**Background**

Many people with weak legs can still walk a little if something carries part of their weight. Today they need a wheelchair, a hoist, a separate walking frame and helpers to move them between the three. Clinics and home users want one electric gait trainer wheelchair: a power chair that carries the user seated, raises them in a harness, and rolls along as they walk. We expect to sell 300 a year.

**Goals**

- Carry one user of up to 100 kg, seated or hanging (1,000 N in the harness).
- Raise the user by at least 400 mm within 45 s, with the harness hung at least 1,800 mm above the floor.
- Leave the legs free to step: nothing fixed may cross their path.
- Drive at walking pace, never above 6 km/h. Climb and hold on an 8 degree slope.
- Manage 5 km of level driving and 20 rises on one charge. The battery comes off without tools.
- Stop all motion by one control that doesn't rely on software.
- Let a raised user down if the power fails.

**Constraints**

- Passes a doorway 800 mm wide. Length up to 1,200 mm. Height up to 1,200 mm for seated travel and 2,250 mm raised.
- Seat at least 380 x 380 mm, and no more than 630 mm above the floor.
- Mass up to 60 kg.
- Each armrest bears 760 N near its front, leaning 15 degrees outward (ISO 7176-8).
- The harness is bought separately. On each side it hooks into two 21 mm holes, 48 mm apart.
- Used indoors and on paved paths, in light rain, and wiped clean.
- Works cost up to €6,000, with tooling spread over three years' output.

---

Positions are measured rearward from the rear axle and up from the floor.

**1. Three loads size the chair**

- Slope: (100 + 54) kg x 9.81 x sin 8° = 210 N. With 2 % rolling resistance (30 N) the wheels must push 240 N.
- Lift: the user's 981 N plus about 17 kg of moving frame makes 1,150 N.
- Armrest: 760 N at 15° is 734 N down and 197 N outward.

**2. Nothing crosses in front of the legs**

Two side frames are joined only at the back, by a 140 x 55 mm box beam above the rear axle and a 22 mm bar behind it. A front cross tube would stiffen the frame, but it would lie at shin height in the user's path. The footplates fold up for walking.

Each side has a 40 x 60 x 3 mm box beam sloping up at 36.5°. A front leg and a knee upright enter its upper end side by side, and the drive unit enters its lower end.

**3. The user rises and moves forward together**

A 520 mm arm on each side swings up 62° from the knee pivot. The hip pivot rises 472 mm and moves 252 mm forward, so the user hangs about 440 mm ahead of the rear axle, well inside the 834 mm wheelbase on level ground.

A vertical column loses twice. When seated, the hip is 694 mm up and the rear tyre's top is at 234 mm. The 460 mm between them can't hold a single-stage column with 472 mm of travel. The user would also hang only 190 mm ahead of the rear axle.

The wheelbase is set by a raised user facing down the slope. The user's weight then falls 440 + 1,984 x tan 8° = 719 mm ahead of the rear axle. The chair's own, centred about 270 mm ahead and 560 mm up, falls 349 mm ahead. The braked rear wheels keep (981 x 115 + 530 x 485) / 834 x cos 8° = 439 N, so they hold the 210 N with a grip of 0.48. Casters at 646 mm, behind the feet of the front legs, would leave about 130 N there and need a grip of 1.6. So each caster housing reaches forward from its leg, while the footplates hinge beside the leg's foot, within a seated user's reach.

Software alone mustn't keep the chair from tipping backwards, so each drive plate has a tail with a 50 mm anti-tip wheel, 155 mm behind the axle and 25 mm above the floor. It clears the foot of an 8° ramp by 4 mm and touches when the chair leans back 9.6°. On the slope that makes 17.6°. A raised user's weight then falls 145 mm behind the axle and the chair's 123 mm ahead, together 51 mm behind. The anti-tip wheels stand 124 mm behind, so at rest they carry it.

**4. The back stays upright**

A steel lever beside each arm, 44 mm from the arm's own pivots, makes a parallelogram. The armrest load is its worst case: 734 N x 440 mm = 323 N m about the hip. Over the smallest spacing of 36 mm that is 9 kN, or 150 MPa beside the bushes in the lever's 6 mm thick eyes.

**5. The seat clears itself away**

The seat hangs from the back posts, and a 177 mm link ties it to a fixed strut. Raising the back swings the seat down through 93°, behind the user. Lowering brings it level at about 560 mm. A separate seat motor would need its own control and interlock, where two plates do the job.

**6. Two screws lift, outside the frame**

One central actuator would stand where the user walks, so there is one on each side.

- Force: near 30° the load's lever about the knee is 450 mm and the actuators' is 250 mm. 1,150 x 450 / 250 / 2 = 1,035 N each, against 1,500 N rated.
- Torque: a Tr18 x 4 screw at 0.12 friction needs 1,035 N x 8 mm x tan 11.6° = 1.7 N m. The gear motor gives 2.7 N m.
- Time: 110 rpm x 4 mm = 7.3 mm/s, so 270 mm takes 37 s.
- Holding: the lead angle of 4.5° is below the friction angle of about 7°, so the screw holds without a brake.
- No power: an 8 mm hexagon key in each motor gear winds the user down.

**7. The harness arms fold**

Rigid arms would stand about 1,530 mm high when seated. These are hinged. In use, a heel on each arm bears on the top bar: 500 N x 271 mm = 136 N m, or 2.7 kN at 50 mm from the hinge. A sprung pin only locks the arm. Folded, it hangs behind the back.

**8. The armrest load goes through the hip**

The armrest bar lies on a ledge in a forked bracket. At its first window, 360 mm from the load, it sees 157 MPa from the downward part and 89 MPa from the sideways part, before local bending of its rails. That calls for 7075.

The bracket sits on an 18 mm square of the hip shaft, and a second square enters the back post. 323 N m gives about 280 MPa of shear there, so the shaft is 42CrMo4.

**9. Small motors, geared 35 to 1**

Each wheel needs 240 / 2 x 0.117 m = 14.0 N m. A 0.5 N m motor through 35:1 gives about 16 N m after losses, where 30:1 would give 14 and leave no margin. A gearless hub motor would need 28 times the motor's torque, and the mass that goes with it. 4,000 rpm / 35 on a 234 mm tyre is 5.0 km/h.

A 1 N m spring brake on the rotor holds 35 N m at the wheel, where the slope needs 12.3 N m. Two 6003 bearings carry each wheel shaft.

**10. One button cuts every drive**

The stop button is the only feed of the contactor's coil and of both wheel brakes. Pressing it cuts the drives and sets the brakes, whatever the controller does.

The battery holds 25.2 V x 10.4 Ah = 262 Wh and comes off by four thumb screws. The electronics stand inside the cross beam, on a gasketed tray that closes its floor. Wheel cables plug in below the beam. Lift cables run through the risers and side beams. The joystick's cable crosses the knee on its axis, so lifting bends it there but hardly pulls it.

**11. Making 300 a year**

Three years' output is 900 chairs. The cost aim decides against cast side frames: they need tools and would still need their bores machined.

- Beams, arm tubes and actuator tubes: sawn 6061 box, drilled and milled.
- Uprights, posts, rails and harness arms: 7075 plate, cut out, milled round and reamed.
- Caster housings, armrest brackets and drive plates: milled.
- Shafts, pins and bearing spacers: turned steel.
- Mudguards: bent 5052 sheet.
- Footplates, caster rims, plastic covers and joystick pod: moulded. Their shells and ribs would cost more to mill, and 900 chairs share the tools.
- Bought: motors, reducers, brakes, lead screws, bearings, bushes, anti-tip wheels, cell pack, drivers, joystick, switches and fasteners.

**12. Assembly and service**

1. Build drive units, casters and actuators on the bench.
2. Assemble each side frame, then join the two with the rear bar and cross beam.
3. Bolt on the caster housings, then fit the caster wheels, which hide those bolts. Fit footrests, mudguards and wheels.
4. Add arms, levers, back posts, top and hip bars, and hip shafts.
5. Hang the seat and check the motion by hand.
6. Fit both actuators at equal length, then armrests and harness arms.
7. Fit the back cushion, electronics tray and battery.

For service the tray drops after ten screws, and wheel motors, actuators and pod unplug outside the frame.

**13. Check against the brief**

- User of 100 kg, 1,000 N in the harness: sized for; proof test to be done.
- Rise: met, 472 mm in 37 s, where 400 mm in 45 s is asked. Harness holes at 1,984 mm, above the 1,800 mm: met.
- Free legs: met for fixed parts. A caster turned sideways reaches 126 mm inboard of its swivel, so stepping in tight turns is to be tested.
- Speed: 5.0 km/h at 4,000 rpm; that the controller holds this downhill is to be tested. Slope: to be tested. The drives have 16 N m for the 14.0 N m of the climb. The hardest hold is with a raised user facing downhill, where the braked wheels need a grip of 0.48, so it is to be tested on wet paving too.
- Range: to be tested. 5 km against 30 N takes 42 Wh at the tyres, before losses. 20 rises and descents at the lifts' limit of 5.8 A take 40 x 37 s x 146 W = 60 Wh.
- Battery off without tools: met. Independent stop: met on level ground. With a raised user facing downhill, holding alone takes a grip of 0.48 and leaves little to stop with, so how far the chair slides there is to be tested.
- Lowering without power: to be tested, since the helper winds the two sides by turns and drives each gear motor backwards.
- Doorway of 800 mm: met, 694 mm wide, or 745 mm with both casters turned outward. Length 1,186 mm from the casters, turned forward, to the anti-tip wheels (limit 1,200 mm), height 1,080 mm seated (1,200 mm) and 2,000 mm raised (2,250 mm): met.
- Seat: met, 420 x 419 mm (at least 380 x 380 mm) at about 560 mm (at most 630 mm).
- Mass up to 60 kg: met at the specified 54 kg, to be confirmed by weighing.
- Armrests: sized for 760 N; to be tested, with the lever's overhung stud on the back post watched closely.
- Harness holes: met, 21 mm and 48 mm apart.
- Rain and paved paths: to be tested. Wiping clean: not shown, since the cushion covers are specified only as fabric and the armrest pads only as foam; a coated fabric and a foam with a closed skin must be chosen.
- Cost: not costed, so the €6,000 isn't shown. Stock sections and bought drives serve it, but pieces, assembly and the moulds, spread over 900 chairs, have to be priced before release.

The controller must also limit acceleration and only creep with the user raised. Whether the anti-tip wheels reach far enough back for a moving chair is to be tested by a stop while it backs down the slope with the user raised. The sum is against it: on the slope the weight lies 171 mm ahead of the rear wheels' contact and 1.52 m up, so a steady 9.81 x 0.171 / 1.52 = 1.1 m/s² lifts the casters, and the brakes can give (2 x 35 / 0.117 - 210) / 154 = 2.5 m/s². Once the chair leans on the anti-tip wheels, the weight lies only 124 - 51 = 73 mm inside their contact, so momentum that raises it 2 mm more tips the chair. So the brakes must first be made weaker or set in stages, or the tails longer, for which the length limit leaves only 14 mm.

Still open: the casters have no brakes. If the rear wheels slide in the slope tests, the casters must get them. The harness arms are folded by hand.

design.py (build123d, millimetres) builds the pieces and their assembly, and ends with product, the parts list, where each made piece names the folder of its shop programs. Its other words: bodies: what moves as one, the first standing still; joins: how the copies of a body hold; joints: a tree, each at 0 in the pose drawn; holds_by: the pair that keeps a setting, or hand, or load; loose: taken away before the rest moves; stops: copies that meet at the end of a range; loops: pins that close a linkage; couples: gears, screws, belts and cables; rolls: how it runs on the floor; cables: drawn only; order: each copy with the way it comes from, and how far; show: about six seconds of the product at work; along: threaded on before the wire is fixed; flexes: a piece that bends as the hinge; carries: the load of its use; yearly: how many are made in a year; spec: the ratings, loads, sizes and flows of such a product; drives: what moves each axis; tools: tool points with their payload. Part 1 of 5:

FILE: design.py
import math
from functools import cache

from build123d import *

# Electric gait trainer wheelchair, fully raised. x runs rearward from the rear axle, and the user's left is -y.
# Points of the side view are (x, z). A name that ends in _Y is a distance from the middle plane.


def sin(angle):
    return math.sin(math.radians(angle))


def cos(angle):
    return math.cos(math.radians(angle))


def tan(angle):
    return math.tan(math.radians(angle))


def polar(p, radius, angle):
    return p[0] + radius * cos(angle), p[1] + radius * sin(angle)


def plus(p, q):
    return p[0] + q[0], p[1] + q[1]


def minus(p, q):
    return p[0] - q[0], p[1] - q[1]


def swung(p, angle):
    return p[0] * cos(angle) - p[1] * sin(angle), p[0] * sin(angle) + p[1] * cos(angle)


def heading(p, q):
    return math.degrees(math.atan2(q[1] - p[1], q[0] - p[0]))


def on_beam(u, v):
    """The point u up along the main beam from the rear axle, and v above its middle line."""
    return plus(AXLE, swung((-u, v), -BEAM_SLOPE))


# ---------------------------------------------------------------- standard sizes
PITCH = {3: 0.5, 4: 0.7, 5: 0.8, 6: 1, 8: 1.25, 10: 1.5, 12: 1.75}
CLEAR = {3: 3.4, 4: 4.5, 5: 5.5, 6: 6.6, 8: 9, 10: 11, 12: 12.5}
CAP_HEAD = {3: (5.5, 2.5), 4: (7, 3), 5: (8.5, 4), 6: (10, 5), 8: (13, 6), 10: (16, 8), 12: (18, 10)}  # ISO 4762: head, key
BUTTON_HEAD = {3: (5.7, 2), 4: (7.6, 2.5), 5: (9.5, 3), 6: (10.5, 4), 8: (14, 5), 10: (17.5, 6)}  # ISO 7380: head, key
SUNK_HEAD = 2.24  # ISO 10642, in thread diameters
LOCK_NUT = {8: (13, 9.2), 10: (16, 11.4), 12: (18, 14.4)}  # ISO 7040: across flats, height
BEARING = {608: (8, 22, 7, 12.5), 6001: (12, 28, 8, 17.1), 6003: (17, 35, 10, 22.8), 3201: (12, 32, 15.9, 18.4)}  # bore, outside, width, inner ring
PIVOT_BUSH = (12, 14, 7, 20, 1)  # ISO 3547 flanged bushes: bore, outside, length, flange, wall
RAM_BUSH = (16, 18, 12, 24, 1)
HARNESS_BUSH = (15, 17, 9, 23, 1)
HIP_BUSH = (25, 28, 16.5, 35, 1.5)
CABLE_BUSH = (12, 14, 15, 20, 1)
WASHER_T, BIG_WASHER_T, WAVE_T = 1.6, 2, 0.5  # ISO 7089 M8 and ISO 7093 M6; ISO 7093 M8; DIN 137 A M8, pressed flat
WAVE_RS, WAVE_STRIP, WAVE_FITTED, WAVE_FREE = (6.5, 12), 1.2, 3.1, 5  # DIN 137 B M12
KEYWAY = {2: (1.2, 1)}  # DIN 6885: depth in the shaft and in the hub
RUN = 0.03  # taken off a shaft that runs or slips in a reamed bore
GRIP = 0.02  # taken off a seat into which a bearing's outer ring is pressed
DOWEL_GRIP = 0.03  # a hole that holds an m6 dowel is cut by an undersize reamer
PLAY = 0.2  # end play of a pivot
TUBE_PLAY = 0.6  # across the raw faces of an extrusion, EN 755
LEAD_IN = 0.5
DRAFT = 1

# ---------------------------------------------------------------- axes
WHEEL_D, TYRE_W, WHEEL_Y = 234, 50, 320
AXLE = (0, WHEEL_D / 2)
KNEE = (-514, 720)
ARM_L, ARM_ANGLE = 520, 59
HIP = polar(KNEE, ARM_L, ARM_ANGLE)
LEVER_OFFSET = polar((0, 0), 44, -58)  # the parallelogram that keeps the back upright
LEVER_FOOT, LEVER_HEAD = plus(KNEE, LEVER_OFFSET), plus(HIP, LEVER_OFFSET)
SEAT_PIVOT, SEAT_ANGLE = (-280, 1085), -87.7
SEAT_PIN_AT = (322.5, 131)  # along and behind the hanging seat
SEAT_PIN = plus(SEAT_PIVOT, swung(SEAT_PIN_AT, SEAT_ANGLE))
STRUT_TOP = (-252, 634)
HARNESS_AT, ARMREST_AT = (52, 368), (-36, 20)  # from the hip
HARNESS, ARMREST = plus(HIP, HARNESS_AT), plus(HIP, ARMREST_AT)
HARNESS_FOLD, ARMREST_UP, FOOTREST_UP, STICK_TILT = 200, 93, 97, 15

# ---------------------------------------------------------------- side frame
BEAM_SLOPE, BEAM_Y = 36.5, 252
BEAM_H, BEAM_W, BEAM_WALL, BEAM_FROM, BEAM_TO = 60, 40, 3, 72, 652
JUNCTION_US, JUNCTION_V, RAM_PIN_U = (575, 540), -9, 504  # bolts behind the actuator
TONGUE_W, TONGUE_H = BEAM_W - 2 * BEAM_WALL - TUBE_PLAY, (BEAM_H - TUBE_PLAY) / 2 - BEAM_WALL
TONGUE_FROM, NOTCH_FROM = 485, 570  # leg and upright reach into the beam
RISER_BOLT_US, CROSS_BOLT_US, CABLE_U = (92, 132), (88, 158), 182.5
GUARD_US, GUARD_V = (165, 193), 18
POD_CABLE_U, RAM_CABLE_U = 600, 460
CABLE_WAY, CABLE_EXIT = CABLE_BUSH[1] + 0.25, 8
PLATE, LINK_T, STRUT_T = 12, 6, 8
LEG_T = TONGUE_W - PLATE
UPRIGHT_Y = BEAM_Y + BEAM_W / 2 - BEAM_WALL - PLATE / 2
LEG_Y = UPRIGHT_Y - (PLATE + LEG_T) / 2
STRUT_Y = BEAM_Y - (BEAM_W + STRUT_T) / 2
LEG_FOOT, LEG_SOLE, LEG_TOE = (-782, 246), 43, 18
LEG_BOLT_XS, LEG_WINDOWS, LEG_RAIL = (11, 31), ((40, 108), (116, 184), (192, 259)), 11.5
UPRIGHT_WINDOWS = (((-534, 650), (-502.5, 650), (-508, 612), (-539.5, 612)),
                   ((-540.5, 604), (-509, 604), (-515, 564), (-546, 564)),
                   ((-558, 547), (-549, 556), (-517, 556), (-521, 531), (-547, 503), (-558, 513)))
RISER_T, RISER_US, RISER_TOP = 25, (76, 205), 122
RISER_WINDOWS = ((168, 197, 38, 114), (142, 161, 38, 58), (102, 122, 38, 58), (127, 161, 65, 92), (84, 120, 65, 92), (99, 147, 99, 114))
BAR_D, REAR_BAR_U = 22, -71  # rear cross bar
GUARD_T, GUARD_TOP, GUARD_FRONT, GUARD_KNEE, GUARD_TAIL, GUARD_SLOPE, GUARD_ARCH = 2, 278, -173, 56, 87, 44, 122
GUARD_SKIRT = ((-173, 254), (-117, 213), (-101, 230))
GUARD_SLOTS, GUARD_SLOT_X, GUARD_SLOT_PITCH, GUARD_FLAP = 6, -150, 25, (-105, 218)
GUARD_OUT_Y, GUARD_IN_Y = WHEEL_Y + TYRE_W / 2, BEAM_Y + BEAM_W / 2

# ---------------------------------------------------------------- casters and footrests
CASTER_X, CASTER_D, CASTER_W, TRAIL = -880, 160, 36, 46
HOUSING_H, HOUSING_W, STEM_SPAN, STEM_RING, STEM_SHOULDER = 56, 40, 38, 4, 2
HOUSING_Z, LEG_AT = LEG_FOOT[1] - HOUSING_H, LEG_FOOT[0] - CASTER_X
HOUSING_REAR = LEG_AT + LEG_SOLE  # the housing reaches forward from under the leg
FORK_Z = HOUSING_Z - STEM_RING
FORK_W, FORK_GAP, CROWN = 56, 42, 18
FORK_AXLE = (TRAIL, CASTER_D / 2 - FORK_Z)
FORK_SLOTS = (((3, -42), (17, -63), 14), ((28, -79), (33, -87), 10))
CASTER_RIM_R, CASTER_RIM_W, CASTER_HUB_R, CASTER_SPOKE = 52, 30, 14, 75
TYRE_HOLES, TYRE_ROWS = 30, ((72, 7), (61, 5))
KNUCKLE_X, KNUCKLE_W, KNUCKLE_SCREW_ZS, KNUCKLE_BACK = LEG_AT + sum(LEG_BOLT_XS) / 2, 30, (26, 44), 8
FOOT_PIN = (26, 6)  # inboard of the housing, and above its underside
FOOT_L, FOOT_W, FOOT_HEEL, FOOT_TOP, FOOT_BOTTOM, FOOT_WALL, FOOT_HINGE_W = 195, 198, 12, 12, -10, 3.5, 100
FOOT_RIB_XS, FOOT_RIB_YS = (34, 72, 110, 150), (0, 18, 48, 73)

# ---------------------------------------------------------------- drive unit, z outward from the middle of the beam
DRIVE_R, DRIVE_BORE, FLANGE_R, FLANGE_T, FLANGE_CIRCLE, SPIGOT_TO = 60, 80, 57, 8, 50, 150
GEARBOX_L, GEARBOX_CIRCLE, NOSE_R = 30, 35, 24
NOSE_SHOULDER, NOSE_END, HUB_FROM, HUB_TO, SHAFT_END, WHEEL_WASHER_T = 45, 55, 56, 74.5, 91, 4
SHAFT_SQUARE, CARRIER_FLOAT, CARRIER_FLOOR, COLLAR_T = 13, 0.1, -2.5, 3  # the wheel's shaft is square at both ends, and the planet carrier floats on it
MOTOR_R, MOTOR_END, MOTOR_CIRCLE, STACK_Z, MOTOR_WALL_Z, MOTOR_BEARING_Z = 40, -52, 36, -31.5, -25.5, -24.5
STATOR_R, STACK_L, AIR_GAP_R, MAGNET_BORE_R = 30, 10, 21.5, 16.5
SHIELD_Z, MOTOR_LEAD_Z, ROTOR_ENDS, ROTOR_KEY_ZS = -61, -47, (-71, -4), (-66, -9)
PHASE_HOLE, HALL_HOLE = 7, 4
BRAKE_R, BRAKE_L, BRAKE_CIRCLE, BRAKE_LEVER_Z, BRAKE_LEVER_ANGLE, COVER_H = 28, 29, 24, 16, 203.5, 36
RIM_R, RIM_ZS, RIM_WEB, RIM_WINDOW_RS, SPOKE_ANGLE, SPOKE_GAP, SPOKE_W = 93, (45, 83), 10, (27, 76), 99, 22, 6
HUB_CAP_R, HUB_RECESS_R, SIPES = 22, 16, 40
TAIL_AT, TAIL_D, TAIL_W = (155, 50), 50, 20  # anti-tip wheel, in the side view

# ---------------------------------------------------------------- cross beam, electronics and battery; x runs down the slope
CROSS_U, CROSS_W, CROSS_H, CROSS_WALL = 128, 140, 55, 3
CROSS_Y = BEAM_Y + RISER_T / 2
TRAY_W, TRAY_L, TRAY_T, HATCH_W, HATCH_L = 134, 420, 3, 113, 400  # the tray closes a hatch in the floor
TRAY_SCREWS = [(x, 95 * k) for x in (-62, 62) for k in range(-2, 3)]
TRAY_GASKET_T, TRAY_GAP = 3, 2  # closed-cell foam, free and squeezed
BOARD_W, BOARD_L, BOARD_T, STANDOFF_L = 110, 140, 1.6, 10
BOARD_SCREWS = [(x, y) for x in (-49, 49) for y in (-64, 64)]
PLUG_X, PLUG_Y = BOARD_W / 2 - 9, BOARD_L / 2 - 9  # the board's sockets stand along its edges
SENSOR_PLUG_X, DRIVER_PLUG_X, BRAKE_PLUG_X, INLET_Y, LIFT_PLUG_Y, POD_PLUG_Y, COIL_PLUG_Y, CHARGER_PLUG_Y = -18, 4, 24, 10.16, 33, -18, 20, 21.5
DRIVER_Y, DRIVER_SCREW_X, SWITCHGEAR_Y, SWITCHGEAR_SCREW_X, BOARD_FUSE_Y, BOARD_FUSE_SCREW_X, FOOT_T = 165, 44, 102, 28, 81, 20, 3
MOTOR_SOCKET_Y, MOTOR_SOCKET_D, MOTOR_PLUG_L, JACK_Y = 222, 16, 36, -120
SOCKET_Y, SOCKET_SCREW_X, SHROUD, SHROUD_TOP, BLADE_PITCH, RECEPTACLE_H, RECEPTACLE_SCREW_X = 72, 18, (28, 12), 15, 5, 16, 30
BATTERY_X, BATTERY_W, BATTERY_L, BATTERY_H, BATTERY_WALL, BASE_T = -6, 86, 172, 77, 2.2, 3
LUG_W, LUG_L, LUG_T, THUMB_X = 60, 19, 4.5, 16
THUMB_Y = BATTERY_L / 2 + 10

# ---------------------------------------------------------------- lift arm; u along its tube from the knee, v above
TUBE_ANGLE, TUBE_H, TUBE_W, TUBE_WALL, TUBE_FROM, TUBE_TO, TUBE_V = 56, 80, 45, 2, 12, 396, -19
BUSH_FLANGE = PIVOT_BUSH[4]
SPINE_Y, LEVER_Y = UPRIGHT_Y + PLATE + BUSH_FLANGE, UPRIGHT_Y - (PLATE + LINK_T) / 2 - BUSH_FLANGE
TUBE_Y = SPINE_Y + PLATE / 2 + TUBE_WALL - TUBE_W / 2
ARM_HIP = polar((0, 0), ARM_L, ARM_ANGLE - TUBE_ANGLE)
ARM_HEAD, ARM_HEAD_R = (514, 7), 44
TUBE_SCREW_US, CAP_LAP, CAP_WALL, CAP_GAP = (52, 356), 15, 2.1, 0.4
CAP_SCREW_US = (TUBE_FROM + CAP_LAP / 2, TUBE_TO - CAP_LAP / 2)
SPINE_SLOTS = ((72, 158), (170, 256), (268, 342))
HUB_CIRCLE, HUB_FLANGE_T, HUB_SPIGOT, HUB_NECK, HUB_ANGLES = 24, 8, 34, 37, (-90, 0, 90)
TRIM_T, TRIM_ANGLES = 5, (-75, 60)
HUB_SCREWS = [polar(ARM_HIP, HUB_CIRCLE, heading(ARM_HIP, ARM_HEAD) + a) for a in HUB_ANGLES]
LEVER_W, LINK_R = 20, 12
SHORT_BARREL, LONG_BARREL = LINK_T + BUSH_FLANGE + 0.5, PLATE + 2 * BUSH_FLANGE + PLAY  # shims that take up a plate's scatter are left out
SHORT_SLEEVE, LONG_SLEEVE = (SHORT_BARREL, 2.2), (LONG_BARREL, 4)  # barrel, flange

# ---------------------------------------------------------------- back frame, from the hip, and harness arms, from their hinge
POST_Y, POST_FRONT, POST_REAR, CROOK = 229, -19, 15, (61, 285)
POST_IN_Y, POST_OUT_Y = POST_Y - PLATE / 2, POST_Y + PLATE / 2
HARNESS_T = 20
HARNESS_Y, HARNESS_BARREL = POST_IN_Y - BUSH_FLANGE - HARNESS_T / 2, HARNESS_T + 2 * BUSH_FLANGE + WAVE_FITTED
HUB_IN_Y, HUB_OUT_Y = POST_OUT_Y + HIP_BUSH[4], 285.6
STUD_L, STUD_D, STUD_FLATS, STUD_FOOT, STUD_RELIEF = LEVER_Y - LINK_T / 2 - BUSH_FLANGE - POST_OUT_Y, 28, 24, 4, 2.5
TOP_BAR_AT = (16, 334)
HIP_SQUARE, HIP_PILOT, HIP_PILOT_L, HIP_THREAD_L = 18, 14, 8, 30  # each hip shaft's squares carry its armrest's moment to the post
LOCK_AT, LOCK_THREAD, LOCK_PIN, LOCK_TRAVEL = polar((0, 0), 24, -150), 16, 8, 8
STRAP_ZS, STRAP_W, STRAP_T, STRAP_SLOT, STRAP_SCREW_Y = (55, 151, 247), 50, 1.5, (-11, -1), 170
BACK_ZS, BACK_W, BACK_TS, BACK_BOARD, FABRIC = (-60, 341), 416, (42, 30), 9, 1
EYES, EYE_D, HARNESS_TIP_R, HARNESS_LEAN = ((-271, 450), (-223, 450)), 21, 16.5, 108.4
HARNESS_SLOTS, HARNESS_SLOT_W = ((84, 174), (202, 296), (321, 412)), 18
BUFFER_D, BUFFER_T, BUFFER_Y = 54, 10, 211

# ---------------------------------------------------------------- seat; a down the hanging rail, b behind its pivot
LINK_Y = STRUT_Y - (STRUT_T + LINK_T) / 2 - BUSH_FLANGE
RAIL_Y = LINK_Y - LINK_T - BUSH_FLANGE
RAIL_B, RAIL_BEND = SEAT_PIN_AT[1], (120, 91)
SEAT_BAR_AS, SEAT_BAR, SEAT_SCREW_Y = (120, 218, 450), 16, 150
RAIL_SLOTS, RAIL_SLOT_W = ((134, 204), (232, 305), (340, 436)), 9
SEAT_FROM, SEAT_D, SEAT_W, SEAT_TS, SEAT_BOARD = 75, 420, 419, (68, 58), 12

# ---------------------------------------------------------------- armrests and joystick pod, from the armrest's pivot
BRACKET_Y = HUB_OUT_Y + HIP_BUSH[4] + 2 * PLAY  # its inner face
BRACKET_TOP, NOSE_FRONT, NOSE_UNDER, NOSE_ROOM, FORK_END = 39, -70, -3, 27.5, -20  # from the hip; the nose arches over the actuator's head
REST_T, CHEEK_T, REST_PIN_HEAD, REST_PIN_SEAT = 20, 8, 18, 5
REST_H, REST_FRONT, REST_SLOTS, REST_SCREW_XS = 24, -270, ((-258, -205), (-174, -112), (-83, -44)), (-189.5, -97.5)
PAD_W, PAD_H, PAD_FRONT, PAD_REAR, PAD_BASE_T, PAD_BASE_FRONT = 55, 21, -429, -23, 8, -456
PAD_BASE_REAR = ((REST_H / 2 + PAD_BASE_T) * cos(ARMREST_UP) - BRACKET_TOP + ARMREST_AT[1]) / sin(ARMREST_UP)  # lands on the bracket
STRIP_XS, STRIP_W, STRIP_T, KNOB_X, STRIP_PIN_X, STRIP_STEP = (-539, -312), 25, 6, -442, -328, 20
CLIP_XS, CLIP_Y, CLIP_DROP = (-92, -263, -373), -22, 3.8
POD_CONNECTOR_AT, CONNECTOR_D, CONNECTOR_L, CONNECTOR_RISE = (-165, -20), 12, 42, 9
POD_X, POD_SCREW_X, POD_TILT, POD_RIM_Z = -512, 10, 11.7, 39.3
POD_US, POD_W, POD_WALL, POD_CORNER, POD_LID_H = (-112, 41), 58, 3, 14, 12
POD_BELLY = ((-126, 7), (-96, -11, 30), (-33, -33, 30), (-16.5, -43.6, 6), (38, -32.3, 6), (44, 7))
POD_WELLS = ((-101, 0), (25, -15), (25, 15))
POD_STOP_AT, POD_CABLE_W, STICK_U, POWER_U = (-36, -14), -16, -3, 26  # stop button on the far side and flush power button
POD_GASKET_T, POD_GAP = 2, 1.3  # closed-cell foam, free and squeezed
VENT_D, HORN_HOLES, DRAIN_AT = 2.5, (42, 48, 54), (-18, 17)  # along the belly, and in the floor beside the strip
KEYPAD_U, KEYPAD_L, KEYPAD_W, KEYPAD_H, KEYPAD_SQUEEZE = -59, 62, 44, 4.8, 0.6
KEYS = [(x, y) for x in (-10, 5, 20) for y in (-11, 11)]
KEY_D, GAUGE_X, KEYPAD_SCREW_XS, SWITCH_H, KEYPAD_PLUG = 9, -24, (-17, 13), 2.5, (-5, 17.6)
STICK_PIVOT_Z, GAITER_Z, GAITER_R, STICK_KNOB_ZS = 50, 7, 20, (28, 45, 66)  # the last three from the stick's pivot

# ---------------------------------------------------------------- lift actuator; z along it from its lower pin, x rearward
RAM_FOOT = on_beam(RAM_PIN_U, JUNCTION_V)
RAM_L, RAM_ANGLE, STROKE, RAM_Y, RAM_W = math.dist(RAM_FOOT, HIP), heading(RAM_FOOT, HIP), 270, 317.5, 55
CASE_XS, CASE_TOP, CASE_RECESS = (-79, 28), 27, 5
CASE_BELLY = ((-79, 0, 24), (-40, -15, 40), (28, -19, 24))
MODULE, TEETH, BACKLASH, GEAR_ZS = 1, 44, 0.1, (13, 20, 26)
MOTOR_X, GEAR_MOTOR_CIRCLE, GEAR_MOTOR_SHAFT, SET_SCREW_Z = -MODULE * TEETH, 16, 8, 16.5
CRANK_Z, CRANK_HEX, CRANK_HOLE, CRANK_PLUG_Z = 3, 8.06, 10, -11  # an 8 mm hexagon key in each motor gear lets the user down without power
LID_TOP, THRUST_Z, SOCKET_TOP, TUBE_SCREW_Z, HOOD_SCREW_Z = 35, 33, 80, 58, 41
RAM_TUBE_Z = THRUST_Z + BEARING[3201][2]
LID_SCREWS = [(x, y) for x in (-66, 22) for y in (-20, 20)]
RAM_TUBE, RAM_TUBE_TOP, ROD, RAM_WALL, RETAINER_T = (40, 45), 434, 32, 2, 2
LEAD, SAFETY_NUT_ZS, NUT_ZS, SHOE_ZS, MAGNET_AT = 4, (56, 66), (67, 75, 97), (62, 106), (-8, 99)  # with the actuator shut
NUT_SCREWS, NUT_PIN_R, MAGNET_POCKET = ((-9, 86), (9, 86)), 16, 2.2
ROD_SPIGOT, ROD_SOCKET, SHOE = ROD - 2 * RAM_WALL - TUBE_PLAY, ROD + TUBE_PLAY, [side - 2 * RAM_WALL - TUBE_PLAY for side in RAM_TUBE]
RAM_CONNECTOR_AT, RAM_CONNECTOR_ANGLE = (12, 64), 135
LEAD_SCREW_TOP, TIP_T = NUT_ZS[2] + STROKE, 8
COLLAR_ZS, COLLAR_SCREW_Z = (420, 440), 427
HEAD_W, HEAD_H, HEAD_SPIGOT = 42, 34, 25
ROD_L = RAM_L - STROKE - HEAD_H / 2 - NUT_ZS[1]
HOOD_WALL, HOOD_TOP = 2, ((29.5, 185, 12), (11, 193, 20), (-30, 190, 30), (-66, 175, 25), (-76.8, 155, 25))
HOOD_NOTCH = ((-26, 30), (-24, 120, 8), (7, 142, 10), (40, 176), (40, 30))
RAM_SEAT_Y = RAM_W / 2 - CASE_RECESS  # from the actuator's middle to a bush's flange
HIP_END_Y = RAM_Y + ROD / 2 + RAM_BUSH[4] + PLAY
BRACKET_T = RAM_Y - ROD / 2 - RAM_BUSH[4] - PLAY - BRACKET_Y
FORK_YS = [RAM_Y - BRACKET_Y + y for y in (-REST_T / 2 - BUSH_FLANGE, REST_T / 2 + BUSH_FLANGE + WAVE_FREE + PLAY)]  # from the bracket's inner face


# ---------------------------------------------------------------- outlines and holes
def outline(corners):
    """A face through corners (x, y). A third value rounds that corner or, if negative, chamfers it."""
    cuts = []
    for k, corner in enumerate(corners):
        p, size = Vector(*corner[:2]), corner[2] if len(corner) > 2 else 0
        a, b = ((Vector(*q[:2]) - p).normalized() for q in (corners[k - 1], corners[(k + 1) % len(corners)]))
        half = a.get_angle(b) / 2
        back = size / tan(half) if size > 0 else -size
        crown = p + (a + b).normalized() * size * (1 / sin(half) - 1) if size > 0 else None
        cuts.append((p + a * back, crown, p + b * back))
    return joined(cuts)


def belt(wheels):
    """A face drawn anticlockwise round circles (x, y, r), as a belt would lie. A negative r is a hollow curve."""
    normals = [heading(p, q) - math.degrees(math.acos((p[2] - q[2]) / math.dist(p[:2], q[:2]))) for p, q in zip(wheels, [*wheels[1:], wheels[0]])]
    cuts = []
    for k, wheel in enumerate(wheels):
        r, first, last = wheel[2], normals[k - 1], normals[k]
        wrap = (last - first) % 360 if r > 0 else -((first - last) % 360)
        start, crown, end = (Vector(*polar(wheel, r, a)) for a in (first, first + wrap / 2, last))
        cuts.append((start, crown if r else None, end))
    return joined(cuts)


def joined(cuts):
    """A face from corners (start, crown or None, end) with straight lines between them."""
    if sum(p[2].cross(q[0]).Z + p[0].cross(p[2]).Z for p, q in zip(cuts, [*cuts[1:], cuts[0]])) < 0:
        cuts = [cut[::-1] for cut in cuts[::-1]]
    edges = []
    for (start, crown, end), following in zip(cuts, [*cuts[1:], cuts[0]]):
        if (end - start).length > 1e-6:
            edges.append(Edge.make_line(start, end) if crown is None else Edge.make_three_point_arc(start, crown, end))
        if (following[0] - end).length > 1e-6:
            edges.append(Edge.make_line(end, following[0]))
    return Face(Wire(edges))


def slot(p, q, width):
    return belt([(*p, width / 2), (*q, width / 2)])


def window(x0, x1, y0, y1, radius):
    return outline([(x0, y0, radius), (x1, y0, radius), (x1, y1, radius), (x0, y1, radius)])


def turned(profile):
    """A body of revolution about Z, from corners (r, z) as for outline."""
    with BuildPart() as part:
        with BuildSketch(Plane.XZ):
            add(outline(profile))
        revolve(axis=Axis.Z)
    return part.part


def slab(face, thickness):
    """A side view as a plate, half of its thickness to each side."""
    with BuildPart() as part:
        with BuildSketch(Plane.XZ):
            add(face)
        extrude(amount=thickness / 2, both=True)
    return part.part


def drafted(face, z, height, draft=DRAFT):
    """A plan drawn from z through height, narrowing by the draft."""
    with BuildPart() as part:
        with BuildSketch(Plane.XY.offset(z)):
            add(face)
        extrude(amount=abs(height), dir=(0, 0, math.copysign(1, height)), taper=draft)
    return part.part


def plain(d, depth, above=0):
    return turned([(0, above), (d / 2, above), (d / 2, -depth), (0, -depth)])


def pointed(d, depth):
    return turned([(0, 0), (d / 2, 0), (d / 2, -depth), (0, -depth - 0.3 * d)])


def seat(d, depth):
    """A reamed hole right through, with a lead-in at each end."""
    r = d / 2
    return turned([(0, 0), (r + LEAD_IN, 0), (r, -LEAD_IN), (r, LEAD_IN - depth), (r + LEAD_IN, -depth), (0, -depth)])


def tapped(d, depth):
    """A blind thread, with its core hole three pitches deeper."""
    core, floor = (d - PITCH[d]) / 2, -depth - 3 * PITCH[d]
    return turned([(0, 0), (d / 2, 0), (d / 2, -depth), (core, -depth), (core, floor), (0, floor - 0.6 * core)])


def sunk(d, depth):
    head, r = SUNK_HEAD * d / 2 + 0.1, CLEAR[d] / 2
    return turned([(0, 0), (head, 0), (r, r - head), (r, -depth), (0, -depth)])


def stepped(wide, wide_depth, d, depth):
    return turned([(0, 0), (wide / 2, 0), (wide / 2, -wide_depth), (d / 2, -wide_depth), (d / 2, -depth), (0, -depth)])


def squared(side, depth):
    """A broached square right through, with a lead-in at each end."""
    with BuildPart() as hole:
        add(seat(side, depth))
        with BuildSketch():
            Rectangle(side, side)
        extrude(amount=-depth)
    return hole.part


def flats(side, z0, z1):
    """What four flats take off a shaft along Z."""
    with BuildPart() as waste:
        with BuildSketch(Plane.XY.offset(z0)):
            Circle(side)
            Rectangle(side, side, mode=Mode.SUBTRACT)
        extrude(amount=z1 - z0)
    return waste.part


def drill(tool, way, *points):
    """Cuts the hole at each point of the part that is being built; way points out of the face."""
    with Locations(*[Plane(p, z_dir=way) for p in points]):
        add(tool, mode=Mode.SUBTRACT)


def through(tool, thickness, *points):
    """The same for points (x, z) of a plate that lies about the XZ plane."""
    drill(tool(thickness), (0, 1, 0), *[(x, thickness / 2, z) for x, z in points])


def reamed(d):
    return lambda depth: seat(d, depth)


def drilled(d):
    return lambda depth: plain(d, depth)


def circle_of(radius, count, z, first=0):
    return [(*polar((0, 0), radius, first + k * 360 / count), z) for k in range(count)]


def ring(outside, bore, length, edge=0.3):
    return turned([(bore / 2, 0), (outside / 2, 0, -edge), (outside / 2, length, -edge), (bore / 2, length)])


def box_section(width, height, wall):
    with BuildSketch() as section:
        RectangleRounded(width, height, 3)
        Rectangle(width - 2 * wall, height - 2 * wall, mode=Mode.SUBTRACT)
    return section.sketch


def sharp_edges(part):
    """Its edges whose two faces are not tangent."""
    def sharp(edge):
        a, b = (face.normal_at(edge @ 0.5) for face in part.faces() if edge in face.edges())
        return a.get_angle(b) > 5

    return part.edges().filter_by(sharp)


def key_seat(width, length, radius, z):
    """The room of a key in a shaft along Z, on its +X side."""
    with BuildPart() as room:
        with BuildSketch(Plane.YZ.offset(radius - KEYWAY[width][0])):
            add(slot((0, z - (length - width) / 2), (0, z + (length - width) / 2), width))
        extrude(amount=width)
    return room.part


def keyed_bore(d, width):
    with BuildSketch() as bore:
        Circle(d / 2)
        Rectangle(d / 2 + KEYWAY[width][1], width, align=(Align.MIN, Align.CENTER))
    return bore.sketch


X, Y, Z = Vector(1, 0, 0), Vector(0, 1, 0), Vector(0, 0, 1)


# ---------------------------------------------------------------- side frame
def make_beam():
    """Its origin is the rear axle, and -x runs up the slope."""
    with BuildPart() as beam:
        with BuildSketch(Plane.YZ.offset(-BEAM_TO)):
            add(box_section(BEAM_W, BEAM_H, BEAM_WALL))
        extrude(amount=BEAM_TO - BEAM_FROM)
        with BuildSketch(Plane.XY.offset(-BEAM_H / 2)):  # the leg leaves through the floor
            add(window(-BEAM_TO - 10, -NOTCH_FROM, BEAM_WALL - BEAM_W / 2, BEAM_W / 2 - BEAM_WALL, 5.5))
        extrude(amount=BEAM_WALL, mode=Mode.SUBTRACT)
        through(drilled(CLEAR[8]), BEAM_W, *[(-u, JUNCTION_V) for u in JUNCTION_US])
        through(drilled(RAM_BUSH[0] + 0.25), BEAM_W, (-RAM_PIN_U, JUNCTION_V))
        through(drilled(3.8), BEAM_W, *[(-u, GUARD_V) for u in GUARD_US])
        drill(plain(CLEAR[8], BEAM_H), Z, *[(-u, 0, BEAM_H / 2) for u in RISER_BOLT_US])
        drill(plain(CABLE_WAY, BEAM_WALL), Z, (-CABLE_U, 0, BEAM_H / 2))
        drill(plain(CABLE_EXIT, BEAM_WALL), Z, *[(-u, 0, BEAM_H / 2) for u in (POD_CABLE_U, RAM_CABLE_U)])
    return beam.part


def make_leg():
    """Its nose closes the beam's mouth beside the upright."""
    def at(u, v):
        return minus(on_beam(u, v), LEG_FOOT)

    crotch, brow = at(NOTCH_FROM + 8, -TONGUE_H), at(634, -BEAM_H / 2)

    def low(x):
        return (x - LEG_SOLE) * crotch[1] / (crotch[0] - LEG_SOLE) + LEG_RAIL

    def high(x):
        return LEG_TOE + x * (brow[1] - LEG_TOE) / brow[0] - LEG_RAIL

    with BuildPart() as leg:
        with BuildSketch(Plane.XZ):
            add(outline([(0, 0), (LEG_SOLE, 0), (*crotch, 7.5), (*at(TONGUE_FROM, -TONGUE_H), 3), (*at(TONGUE_FROM, 13), 3), (*at(POD_CABLE_U + 8, 13), 7.5),
                         (*at(POD_CABLE_U + 22, TONGUE_H), 3), (*at(BEAM_TO, TONGUE_H), 1), (*at(BEAM_TO, -BEAM_H / 2), 3), (*brow, 7.5), (0, LEG_TOE, 4)]))
            for x0, x1 in LEG_WINDOWS:
                add(outline([(x0, low(x0), 5), (x1, low(x1), 5), (x1, high(x1), 5), (x0, high(x0), 5)]), mode=Mode.SUBTRACT)
        extrude(amount=LEG_T / 2, both=True)
        through(drilled(CLEAR[8]), LEG_T, *[at(u, JUNCTION_V) for u in JUNCTION_US])
        through(drilled(RAM_BUSH[0] + 0.25), LEG_T, at(RAM_PIN_U, JUNCTION_V))
        drill(tapped(8, 16), -Z, *[(x, 0, 0) for x in LEG_BOLT_XS])
    return leg.part


def make_upright():
    def at(u, v):
        return minus(on_beam(u, v), KNEE)

    with BuildPart() as upright:
        with BuildSketch(Plane.XZ):
            add(belt([(*at(TONGUE_FROM + 3, 3 - TONGUE_H), 3), (*at(TONGUE_FROM + 3, TONGUE_H - 3), 3), (*at(BEAM_TO + 1, TONGUE_H + 6), -6),
                      (45, -82, -26), (*LEVER_OFFSET, 14), (0, 0, 17), (-46, -157, -6), (-44, -174, 8), (-42, -208, 10), (*at(BEAM_TO + 8, 6 - TONGUE_H), 6)]))
            for corners in UPRIGHT_WINDOWS:
                add(outline([(*minus(p, KNEE), 5) for p in corners]), mode=Mode.SUBTRACT)
        extrude(amount=PLATE / 2, both=True)
        through(reamed(PIVOT_BUSH[1]), PLATE, (0, 0))
        through(reamed(PIVOT_BUSH[0]), PLATE, LEVER_OFFSET)
        through(drilled(CLEAR[8]), PLATE, *[at(u, JUNCTION_V) for u in JUNCTION_US])
        through(reamed(RAM_BUSH[0]), PLATE, at(RAM_PIN_U, JUNCTION_V))
    return upright.part


def make_strut():
    def at(u, v):
        return minus(on_beam(u, v), STRUT_TOP)

    with BuildPart() as strut:
        with BuildSketch(Plane.XZ):
            add(belt([(0, 0, LINK_R), (*at(592, 10), 17), (*at(JUNCTION_US[0] + 2, JUNCTION_V), 15), (*at(RAM_PIN_U, JUNCTION_V), 16), (*at(546, 36), -20)]))
        extrude(amount=STRUT_T / 2, both=True)
        through(drilled(8), STRUT_T, (0, 0), *[at(u, JUNCTION_V) for u in JUNCTION_US])
        through(drilled(12), STRUT_T, at(RAM_PIN_U, JUNCTION_V))
    return strut.part


def make_actuator_pin():
    """Screws into the strut through the beam, and carries the actuator outside it; z = 0 on the beam."""
    r, face = (RAM_BUSH[0] - RUN) / 2, BEAM_Y + BEAM_W / 2
    collar, clip = RAM_Y - RAM_SEAT_Y - RAM_BUSH[4] - PLAY - face, RAM_Y + RAM_SEAT_Y + RAM_BUSH[4] + PLAY - face
    step, end = 2 - BEAM_W, clip + 3
    with BuildPart() as pin:
        add(turned([(0, -BEAM_W - STRUT_T), (6, -BEAM_W - STRUT_T, -1), (6, step - 3), (4.7, step - 3), (4.7, step), (r, step, -1), (r, 0), (12, 0, -0.5), (12, collar, -0.5),
                    (r, collar), (r, clip), (7.6, clip), (7.6, clip + 1.1), (r, clip + 1.1), (r, end, -0.5), (0, end)]))  # groove for DIN 471 16 x 1
        drill(pointed(8, 11), Z, (0, 0, end))
        with BuildSketch(Plane.XY.offset(end)):
            RegularPolygon(4.03, 6, major_radius=False)
        extrude(amount=-8, mode=Mode.SUBTRACT)
    return pin.part


def make_riser():
    low = BEAM_H / 2
    with BuildPart() as riser:
        with BuildSketch(Plane.XZ):
            add(window(-RISER_US[1], -RISER_US[0], low, RISER_TOP, 2))
            for u0, u1, v0, v1 in RISER_WINDOWS:
                add(window(-u1, -u0, v0, v1, 4.5), mode=Mode.SUBTRACT)
        extrude(amount=RISER_T / 2, both=True)
        drill(tapped(8, 22), -Z, *[(-u, 0, low) for u in RISER_BOLT_US])
        drill(tapped(8, 17), Z, *[(-u, 0, RISER_TOP) for u in CROSS_BOLT_US])
        drill(plain(CABLE_WAY, RISER_TOP - low), Z, (-CABLE_U, 0, RISER_TOP))
    return riser.part


def cross_bar(length):
    with BuildPart() as bar:
        Cylinder(BAR_D / 2, length)
        for way in (Z, -Z):
            drill(tapped(10, 22), way, way * length / 2)
    return bar.part


def make_rear_bar():
    return cross_bar(2 * BEAM_Y - BEAM_W)


def guard_skirt():
    """The mudguard's outer face, below the bends; from the rear axle."""
    top, bend = GUARD_TOP - AXLE[1], 2 * GUARD_T
    knee = (GUARD_KNEE - bend * tan(GUARD_SLOPE / 2), top - bend)
    tip = polar(knee, GUARD_TAIL, -GUARD_SLOPE)
    with BuildSketch() as skirt:
        add(outline([(GUARD_FRONT, knee[1]), *[(*minus(p, AXLE), 3) for p in GUARD_SKIRT], (-60, GUARD_SKIRT[2][1] - AXLE[1]), (0, 0), polar(tip, 40, -GUARD_SLOPE - 100), tip, knee]))
        Circle(GUARD_ARCH, mode=Mode.SUBTRACT)
        for k in range(GUARD_SLOTS):
            x = GUARD_SLOT_X + k * GUARD_SLOT_PITCH
            add(slot((x - 4, top - 11), (x + 4, top - 16), 5), mode=Mode.SUBTRACT)
        with Locations(*[minus(on_beam(u, GUARD_V), AXLE) for u in GUARD_US]):  # the driver reaches the screws through these
            Circle(4, mode=Mode.SUBTRACT)
    return skirt.sketch, knee


def make_right_mudguard():
    """Deck and tail fold inward from the skirt, and a flap down from the deck; y = 0 on its outer face."""
    skirt, knee = guard_skirt()
    t, wide, bend = GUARD_T, GUARD_OUT_Y - GUARD_IN_Y, 2 * GUARD_T
    flap_x, flap_z = minus(GUARD_FLAP, AXLE)

    def flange(start, angle, length):  # its section is drawn in (inward, up) from the skirt's edge
        with BuildPart() as part:
            with BuildSketch(Plane((start[0], 0, start[1]), x_dir=-Y, z_dir=(-cos(angle), 0, -sin(angle)))):
                add(outline([(0, 0), (t, 0), (t, t, t), (wide - bend, t), (wide - bend, bend), (0, bend, bend)]))
            extrude(amount=-length)
        return part.part

    with BuildPart() as guard:
        with BuildSketch(Plane.XZ):
            add(skirt)
        extrude(amount=t)
        add(flange((GUARD_FRONT, knee[1]), 0, knee[0] - GUARD_FRONT - 0.5))
        add(flange(polar(knee, 0.5, -GUARD_SLOPE), -GUARD_SLOPE, GUARD_TAIL - 0.5))
        with BuildSketch(Plane((GUARD_FRONT, -wide, knee[1]), x_dir=Y, z_dir=X)):
            add(outline([(0, 0), (0, bend, bend), (bend, bend), (bend, t), (t, t, t), (t, 0)]))
        extrude(amount=flap_x - GUARD_FRONT)
        with BuildSketch(Plane.XZ.offset(wide - t)):
            add(outline([(GUARD_FRONT, knee[1]), (*minus(GUARD_SKIRT[0], AXLE), 3), (flap_x - 18, flap_z, 3), (flap_x, flap_z, 3), (flap_x, knee[1])]))
            with Locations(*[minus(on_beam(u, GUARD_V), AXLE) for u in GUARD_US]):
                Circle(CLEAR[5] / 2, mode=Mode.SUBTRACT)
        extrude(amount=t)
        with BuildSketch(Plane.XY.offset(knee[1] + t)):
            for k in range(GUARD_SLOTS):
                x = GUARD_SLOT_X + k * GUARD_SLOT_PITCH
                add(slot((x + 5, -16), (x - 5, 16 - wide), 8))
        extrude(amount=t, mode=Mode.SUBTRACT)
    return guard.part


def make_left_mudguard():
    with BuildPart() as guard:
        add(mirror(make_right_mudguard(), Plane.XZ, mode=Mode.PRIVATE))
    return guard.part


# ---------------------------------------------------------------- casters and footrests
def make_caster_housing():
    r, bore, tight = HOUSING_W / 2, BEARING[6001][1] / 2, (BEARING[6001][1] - GRIP) / 2  # seats for two 6001 bearings
    with BuildPart() as housing:
        with BuildSketch():
            add(belt([(0, 0, r), (HOUSING_REAR - 3, 3 - r, 3), (HOUSING_REAR - 3, r - 3, 3)]))
        extrude(amount=HOUSING_H)
        add(turned([(0, 0), (tight + LEAD_IN, 0), (tight, LEAD_IN), (tight, STEM_SPAN), (12, STEM_SPAN), (12, STEM_SPAN + STEM_SHOULDER), (bore, STEM_SPAN + STEM_SHOULDER),
                    (bore, HOUSING_H), (0, HOUSING_H)]), mode=Mode.SUBTRACT)
        drill(stepped(14, 10, CLEAR[8], HOUSING_H), -Z, *[(LEG_AT + x, 0, 0) for x in LEG_BOLT_XS])
        for way in (Y, -Y):  # one housing serves both sides
            drill(tapped(6, 14), way, *[(KNUCKLE_X, way.Y * r, z) for z in KNUCKLE_SCREW_ZS])
    return housing.part


def make_stem_ring():
    return ring(16.5, 12.2, STEM_RING)


def make_stem_shield():
    """Its rim keeps dirt from the upper bearing, and the fork from dropping out."""
    rim = STEM_SHOULDER + 0.3
    return turned([(6.1, 0), (8.25, 0, -0.3), (8.25, rim), (13.5, rim, -0.3), (13.5, STEM_RING, -0.3), (6.1, STEM_RING)])


def make_stem_inner_spacer():
    return ring(16.5, 12.2, STEM_SPAN - 2 * BEARING[6001][2])


def make_stem_outer_spacer():
    return ring(27.8, 24, STEM_SPAN - 2 * BEARING[6001][2])


def make_fork():
    with BuildPart() as fork:
        with BuildSketch(Plane.XZ):
            add(belt([(13, -3, 3), (-13, -3, 3), (-6, -40, 10), (*FORK_AXLE, 13), (36, -30, -20)]))
            for p, q, width in FORK_SLOTS:
                add(slot(p, q, width), mode=Mode.SUBTRACT)
        extrude(amount=FORK_W / 2, both=True)
        with BuildSketch(Plane.YZ):
            add(window(-FORK_GAP / 2, FORK_GAP / 2, -2 * FORK_Z, -CROWN, 5))
        extrude(amount=CASTER_D, both=True, mode=Mode.SUBTRACT)
        through(drilled(8.2), FORK_W, FORK_AXLE)
        drill(plain(12.2, CROWN), Z, (0, 0, 0))
    return fork.part


def spoke_windows(inner, outer, gap, spoke, corner):
    """The six openings of a wheel with three twin spokes, one of them along +x."""
    with BuildSketch() as openings:
        Circle(outer)
        Circle(inner, mode=Mode.SUBTRACT)
        with PolarLocations(0, 3), Locations((0, (gap + spoke) / 2), (0, -(gap + spoke) / 2)):
            Rectangle(outer, spoke, align=(Align.MIN, Align.CENTER), mode=Mode.SUBTRACT)
        fillet(openings.vertices(), corner)
    return openings.sketch


def make_caster_rim(unbored=0):
    half, hub, bore = CASTER_RIM_W / 2, CASTER_W / 2, BEARING[608][1] / 2 - 0.04  # tight seats for two 608 bearings
    shoulder, lean, inside = hub - BEARING[608][2], tan(DRAFT), CASTER_RIM_R - 3.5
    side = [(CASTER_RIM_R - half * lean, half), (inside + 0.5, half), (inside, half - 4), (CASTER_HUB_R, half - 4), (CASTER_HUB_R - 0.3, hub),
            (bore + LEAD_IN, hub), (bore - unbored, hub - LEAD_IN - unbored), (bore - unbored, shoulder), (bore - 0.9, shoulder)]
    with BuildPart() as rim:
        add(turned([(CASTER_RIM_R, 0), *side, (bore - 1.1, 0), *[(r, -z) for r, z in side[::-1]]]))
        for opening in spoke_windows(CASTER_HUB_R + 0.3, inside - 0.3, 11, 3.6, 2).faces():
            for way in (1, -1):
                add(drafted(opening, 0, way * (half - 4), -DRAFT), mode=Mode.SUBTRACT)
    return rim.part


def make_caster_tyre():
    half, bore = CASTER_W / 2, CASTER_RIM_R - 0.3  # stretched on the rim
    with BuildPart() as tyre:
        add(turned([(bore, -half, 2), (CASTER_D / 2, -half, 12), (CASTER_D / 2, half, 12), (bore, half, 2)]))
        for k, (radius, d) in enumerate(TYRE_ROWS):
            drill(plain(d, CASTER_W), Z, *circle_of(radius, TYRE_HOLES, half, k * 180 / TYRE_HOLES))
    return tyre.part


def make_caster_spacer():
    return ring(12, 8.2, CASTER_W - 2 * BEARING[608][2])


def make_axle_ring():
    return ring(12, 8.2, (FORK_GAP - CASTER_W) / 2)


def make_knuckle():
    """x runs inboard from the caster housing, z up from its underside. The footplate lies on the ledge."""
    (x, z), back = FOOT_PIN, KNUCKLE_BACK
    ledge, lug = z + FOOT_BOTTOM, -17
    with BuildPart() as knuckle:
        with BuildSketch(Plane.XZ):
            add(outline([(0, lug - 9), (back, lug - 9), (back, -7, 4.5), (18, -7, 6), (32, -16, 8), (60, -10, 2), (60, ledge), (x + 8, ledge, 4.5), (x + 8, z + 8, 7.9),
                         (back, z + 8, 4.5), (back, HOUSING_H - 2), (0, HOUSING_H - 2)]))
        extrude(amount=KNUCKLE_W / 2, both=True)
        with BuildSketch(Plane.YZ):
            add(outline([(-KNUCKLE_W / 2, -7), (-KNUCKLE_W / 2, lug - 9), (KNUCKLE_W / 2, lug - 9), (KNUCKLE_W / 2, -7)]))
            add(belt([(0, lug, 9), (KNUCKLE_W / 2, -7, 0), (-KNUCKLE_W / 2, -7, 0)]), mode=Mode.SUBTRACT)
        extrude(amount=back, mode=Mode.SUBTRACT)
        through(reamed(8 - DOWEL_GRIP), KNUCKLE_W, FOOT_PIN)
        drill(plain(8, back), -X, (0, 0, lug))  # tie-down eye
        drill(sunk(6, back), X, *[(back, 0, z) for z in KNUCKLE_SCREW_ZS])
    return knuckle.part


def footplate_plan(inset):
    w, hinge, notch, heel, toe = FOOT_W / 2 - inset, FOOT_HINGE_W / 2 - inset, KNUCKLE_W / 2 + WAVE_T + PLAY + inset, inset - FOOT_HEEL, FOOT_L - inset
    half = [(14 + inset, notch, 2 + inset), (heel, notch, 6 - inset), (heel, hinge, 6 - inset), (14 + inset, hinge, 4 + inset), (14 + inset, w, 16 - inset), (toe, w, 30 - inset)]
    return outline([*half, *[(x, -y, r) for x, y, r in half[::-1]]])


def footplate_skin():
    with BuildPart() as skin:
        add(drafted(footplate_plan(0), FOOT_BOTTOM, FOOT_TOP - FOOT_BOTTOM))
        fillet(skin.edges().group_by(Axis.Z)[-1], 4)
    return skin.part


def footplate_moulding():
    depth = FOOT_TOP - FOOT_WALL - FOOT_BOTTOM
    with BuildSketch() as cells:
        add(footplate_plan(FOOT_WALL - 0.3))
        with Locations(*[(x, 0) for x in FOOT_RIB_XS]):
            Rectangle(2, FOOT_W, mode=Mode.SUBTRACT)
        with Locations(*[(14, y) for y in sorted({k * y for y in FOOT_RIB_YS for k in (-1, 1)})]):
            Rectangle(FOOT_L, 2.2, align=(Align.MIN, Align.CENTER), mode=Mode.SUBTRACT)
    with BuildPart() as plate:
        add(footplate_skin())
        add([drafted(cell, FOOT_BOTTOM, depth) for cell in cells.faces()], mode=Mode.SUBTRACT)
    return plate.part


def make_footplate():
    with BuildPart() as plate:
        add(footplate_moulding())
        through(drilled(8.3), FOOT_HINGE_W, (0, 0))
    return plate.part


# ---------------------------------------------------------------- drive unit and wheel
def make_drive_plate():
    neck, tail, half = TONGUE_H, swung(minus(TAIL_AT, AXLE), BEAM_SLOPE), TAIL_W / 2 + PLAY
    with BuildPart() as plate:
        with BuildSketch(Plane.XZ):
            add(belt([(*tail, 12), (70, 26, -10), (0, 0, DRIVE_R), (-63, neck + 10, -10), (3 - SPIGOT_TO, neck - 3, 3), (3 - SPIGOT_TO, 3 - neck, 3), (-63, -neck - 10, -10), (0, 0, DRIVE_R)]))
        extrude(amount=BEAM_W / 2, both=True)
        for way in (1, -1):  # the spigot goes into the beam
            with Locations((-BEAM_FROM, way * (BEAM_W / 2), 0)):
                Box(SPIGOT_TO, BEAM_W - TONGUE_W, BEAM_H, align=(Align.MAX, Align.CENTER, Align.CENTER), mode=Mode.SUBTRACT)
            drill(tapped(5, 10), Y * way, *[(x, way * BEAM_W / 2, z) for x, z, _ in circle_of(FLANGE_CIRCLE, 6, 0, 30)])
        through(reamed(DRIVE_BORE), BEAM_W, (0, 0))
        through(drilled(CLEAR[10]), BEAM_W, (-REAR_BAR_U, 0))
        with BuildSketch():  # the anti-tip wheel turns in this slot
            add(window(92, 200, -half, half, 5.5))
        extrude(amount=BEAM_H, both=True, mode=Mode.SUBTRACT)
        through(reamed(8 - DOWEL_GRIP), BEAM_W, tail)
        through(drilled(24), BEAM_W, (-sum(RISER_BOLT_US) / 2, 0))
        drill(plain(CLEAR[8], BEAM_H), Z, *[(-u, 0, BEAM_H / 2) for u in RISER_BOLT_US])
    return plate.part


def make_bearing_nose():
    face, pilot, bore, start = BEAM_W / 2, (DRIVE_BORE - 0.04) / 2, BEARING[6003][1] / 2, GEARBOX_L / 2  # seats for two 6003 bearings and a 22 x 35 x 7 seal
    with BuildPart() as nose:
        add(turned([(bore, start, -LEAD_IN), (pilot, start, -LEAD_IN), (pilot, face), (FLANGE_R, face, -0.5), (FLANGE_R, face + FLANGE_T, -1), (NOSE_R, face + FLANGE_T, 3),
                    (NOSE_R, NOSE_END, -1), (bore, NOSE_END, -LEAD_IN), (bore, NOSE_END - 7.3), (15, NOSE_END - 7.3), (15, NOSE_SHOULDER), (bore, NOSE_SHOULDER)]))
        drill(plain(CLEAR[5], FLANGE_T), Z, *circle_of(FLANGE_CIRCLE, 6, face + FLANGE_T, 30))
        drill(plain(CLEAR[4], face + FLANGE_T - start), Z, *circle_of(GEARBOX_CIRCLE, 4, face + FLANGE_T, 45))
    return nose.part


def wheel_shaft_blank():
    r, start = BEARING[6003][0] / 2, GEARBOX_L / 2
    slip, step, end, collar = r - RUN / 2, HUB_TO - 0.5, CARRIER_FLOOR + 0.5, start - COLLAR_T
    return turned([(0, end), (slip, end, -1), (slip, collar), (11, collar, -0.3), (11, start, -0.3), (r, start), (r, NOSE_SHOULDER), (slip, NOSE_SHOULDER + 0.5),
                   (slip, step, -1), (3.9, step), (3.9, step + 3), (5, step + 3), (5, SHAFT_END, -1), (0, SHAFT_END)])


def make_wheel_shaft():
    with BuildPart() as shaft:
        add(wheel_shaft_blank())
        add(flats(SHAFT_SQUARE - CARRIER_FLOAT, CARRIER_FLOOR, GEARBOX_L / 2 - COLLAR_T), mode=Mode.SUBTRACT)
        add(flats(SHAFT_SQUARE - RUN, HUB_FROM - 0.5, HUB_TO), mode=Mode.SUBTRACT)
    return shaft.part


def make_shaft_inner_spacer():
    return ring(22, 17.1, NOSE_SHOULDER - GEARBOX_L / 2 - 2 * BEARING[6003][2])


def make_shaft_outer_spacer():
    return ring(34.8, 30, NOSE_SHOULDER - GEARBOX_L / 2 - 2 * BEARING[6003][2])


def make_seal_sleeve():
    return ring(22, 17.05, HUB_FROM - NOSE_SHOULDER, 0.8)

def make_motor_housing():
    face, pilot, end, bore = -BEAM_W / 2, (DRIVE_BORE - 0.04) / 2, -GEARBOX_L / 2, BEARING[608][1] / 2  # seat for a 608 bearing
    shoulder, stator = MOTOR_BEARING_Z + BEARING[608][2], STATOR_R + 0.025
    with BuildPart() as housing:
        add(turned([(9, end), (pilot, end, -LEAD_IN), (pilot, face), (FLANGE_R, face, -0.5), (FLANGE_R, face - FLANGE_T, -1), (MOTOR_R, face - FLANGE_T, 2), (MOTOR_R, MOTOR_END, -0.5),
                    (stator, MOTOR_END, -LEAD_IN), (stator, STACK_Z), (STATOR_R - 0.8, STACK_Z), (STATOR_R - 0.8, MOTOR_WALL_Z), (bore, MOTOR_WALL_Z, -LEAD_IN), (bore, shoulder), (9, shoulder)]))
        drill(plain(CLEAR[5], FLANGE_T), Z, *circle_of(FLANGE_CIRCLE, 6, face, 30))
        drill(tapped(4, 9), -Z, *circle_of(MOTOR_CIRCLE, 4, MOTOR_END, 45))
        for way, d in ((-X, PHASE_HOLE), (X, HALL_HOLE)):  # the leads are potted in these holes
            drill(plain(d, MOTOR_R - STATOR_R + 1), way, way * MOTOR_R + Z * MOTOR_LEAD_Z)
    return housing.part


def make_end_shield():
    """Steel, since the brake's disc rubs on it."""
    bore, pilot, top = BEARING[608][1] / 2, STATOR_R, MOTOR_END + 1.5  # seat for a 608 bearing
    shoulder = MOTOR_END - BEARING[608][2]
    with BuildPart() as shield:
        add(turned([(8, SHIELD_Z), (MOTOR_R, SHIELD_Z, -0.5), (MOTOR_R, MOTOR_END, -0.5), (pilot, MOTOR_END), (pilot, top, -0.4), (bore, top, -LEAD_IN), (bore, shoulder), (8, shoulder)]))
        drill(plain(CLEAR[4], top - SHIELD_Z), -Z, *circle_of(MOTOR_CIRCLE, 4, SHIELD_Z, 45))
        drill(plain(4, top - SHIELD_Z), -Z, *circle_of(MOTOR_CIRCLE, 2, SHIELD_Z, 90))
        drill(plain(3, top - SHIELD_Z), -Z, *circle_of(BRAKE_CIRCLE, 3, SHIELD_Z))
    return shield.part


def make_rotor_shaft():
    r, (z0, z1), hub = BEARING[608][0] / 2, ROTOR_ENDS, MAGNET_BORE_R - RUN / 2
    low, high, slip = STACK_Z - STACK_L - 2, STACK_Z + 2, r - 0.01
    with BuildPart() as shaft:
        add(turned([(0, z0), (slip, z0, -0.4), (slip, SHIELD_Z), (r, SHIELD_Z + 0.5), (r, MOTOR_END), (6, MOTOR_END), (6, low - 1.5), (hub + 1.5, low - 1.5), (hub + 1.5, low), (hub, low),
                    (hub, high, -LEAD_IN), (6, high), (6, MOTOR_BEARING_Z - PLAY), (r, MOTOR_BEARING_Z - PLAY), (r, -GEARBOX_L / 2 - 0.5), (slip, -GEARBOX_L / 2), (slip, z1, -0.4), (0, z1)]))
        for z in ROTOR_KEY_ZS:
            add(key_seat(2, 8, r, z), mode=Mode.SUBTRACT)
    return shaft.part


def brake_cover_skin():
    r = BRAKE_R + 3.8
    with BuildPart() as skin:
        add(turned([(0, 0), (r, 0), (r - COVER_H * tan(DRAFT), COVER_H, 4), (0, COVER_H)]))
        add(drafted(slot((0, -MOTOR_CIRCLE), (0, MOTOR_CIRCLE), 11), 0, 3))
    return skin.part


def make_brake_cover():
    r = BRAKE_R + 1.8
    with BuildPart() as cover:
        add(brake_cover_skin())
        add(turned([(0, 0), (r, 0), (r - (COVER_H - 2) * tan(DRAFT), COVER_H - 2, 2), (0, COVER_H - 2)]), mode=Mode.SUBTRACT)
        for x, wide, high in ((r, 9, BRAKE_LEVER_Z + 5), (-r, 7, 18)):  # the release lever and the coil's lead
            with BuildSketch(Plane.YZ.offset(x)):
                add(outline([(-wide / 2 - 1, 0), (wide / 2 + 1, 0), (wide / 2, high, 3), (-wide / 2, high, 3)]))
            extrude(amount=4, both=True, mode=Mode.SUBTRACT)
        drill(plain(CLEAR[4], 3), Z, *circle_of(MOTOR_CIRCLE, 2, 3, 90))
    return cover.part


def make_wheel_rim():
    (z0, z1), (inner, outer) = RIM_ZS, RIM_WINDOW_RS
    web = z1 - RIM_WEB
    with BuildPart() as rim:
        add(turned([(0, HUB_FROM), (inner - 3, HUB_FROM), (inner - 3, web), (RIM_R - 5, web), (RIM_R - 5, z0), (RIM_R, z0), (RIM_R, z1),
                    (outer + 9, z1), (outer + 9, z1 - 2), (outer + 3, z1 - 2), (outer + 3, z1), (HUB_RECESS_R, z1, -LEAD_IN), (HUB_RECESS_R, HUB_TO), (0, HUB_TO)]))
        with BuildSketch(Plane.XY.offset(web)):
            add(spoke_windows(inner, outer, SPOKE_GAP, SPOKE_W, 3))
        extrude(amount=RIM_WEB, mode=Mode.SUBTRACT)
        drill(squared(SHAFT_SQUARE, HUB_TO - HUB_FROM), Z, (0, 0, HUB_TO))
    return rim.part


def make_wheel_tyre():
    r, half, lip = WHEEL_D / 2, TYRE_W / 2, RIM_ZS[1] + BEAM_Y - WHEEL_Y
    with BuildPart() as tyre:
        add(turned([(RIM_R - 0.2, -half, 2), (r, -half, 13), (r, half, 13), (RIM_R - 6, half, 4), (RIM_R - 6, lip), (RIM_R - 0.2, lip)]))
        for way in (1, -1):
            with Locations((0, 0, way * (half / 2 + 2))), PolarLocations(r, SIPES, 90 / SIPES * (way + 1)):
                Box(6, 3, half - 4, mode=Mode.SUBTRACT)
    return tyre.part


def make_hub_cap():
    """z = 0 on the wheel's face."""
    spigot, top = HUB_RECESS_R + 0.04, WHEEL_Y + TYRE_W / 2 - BEAM_Y - RIM_ZS[1]
    return turned([(0, top), (HUB_CAP_R, top, 4), (HUB_CAP_R, 0), (spigot, 0), (spigot, -4, -LEAD_IN), (14, -4), (14, top - 1.5), (0, top - 1.5)])
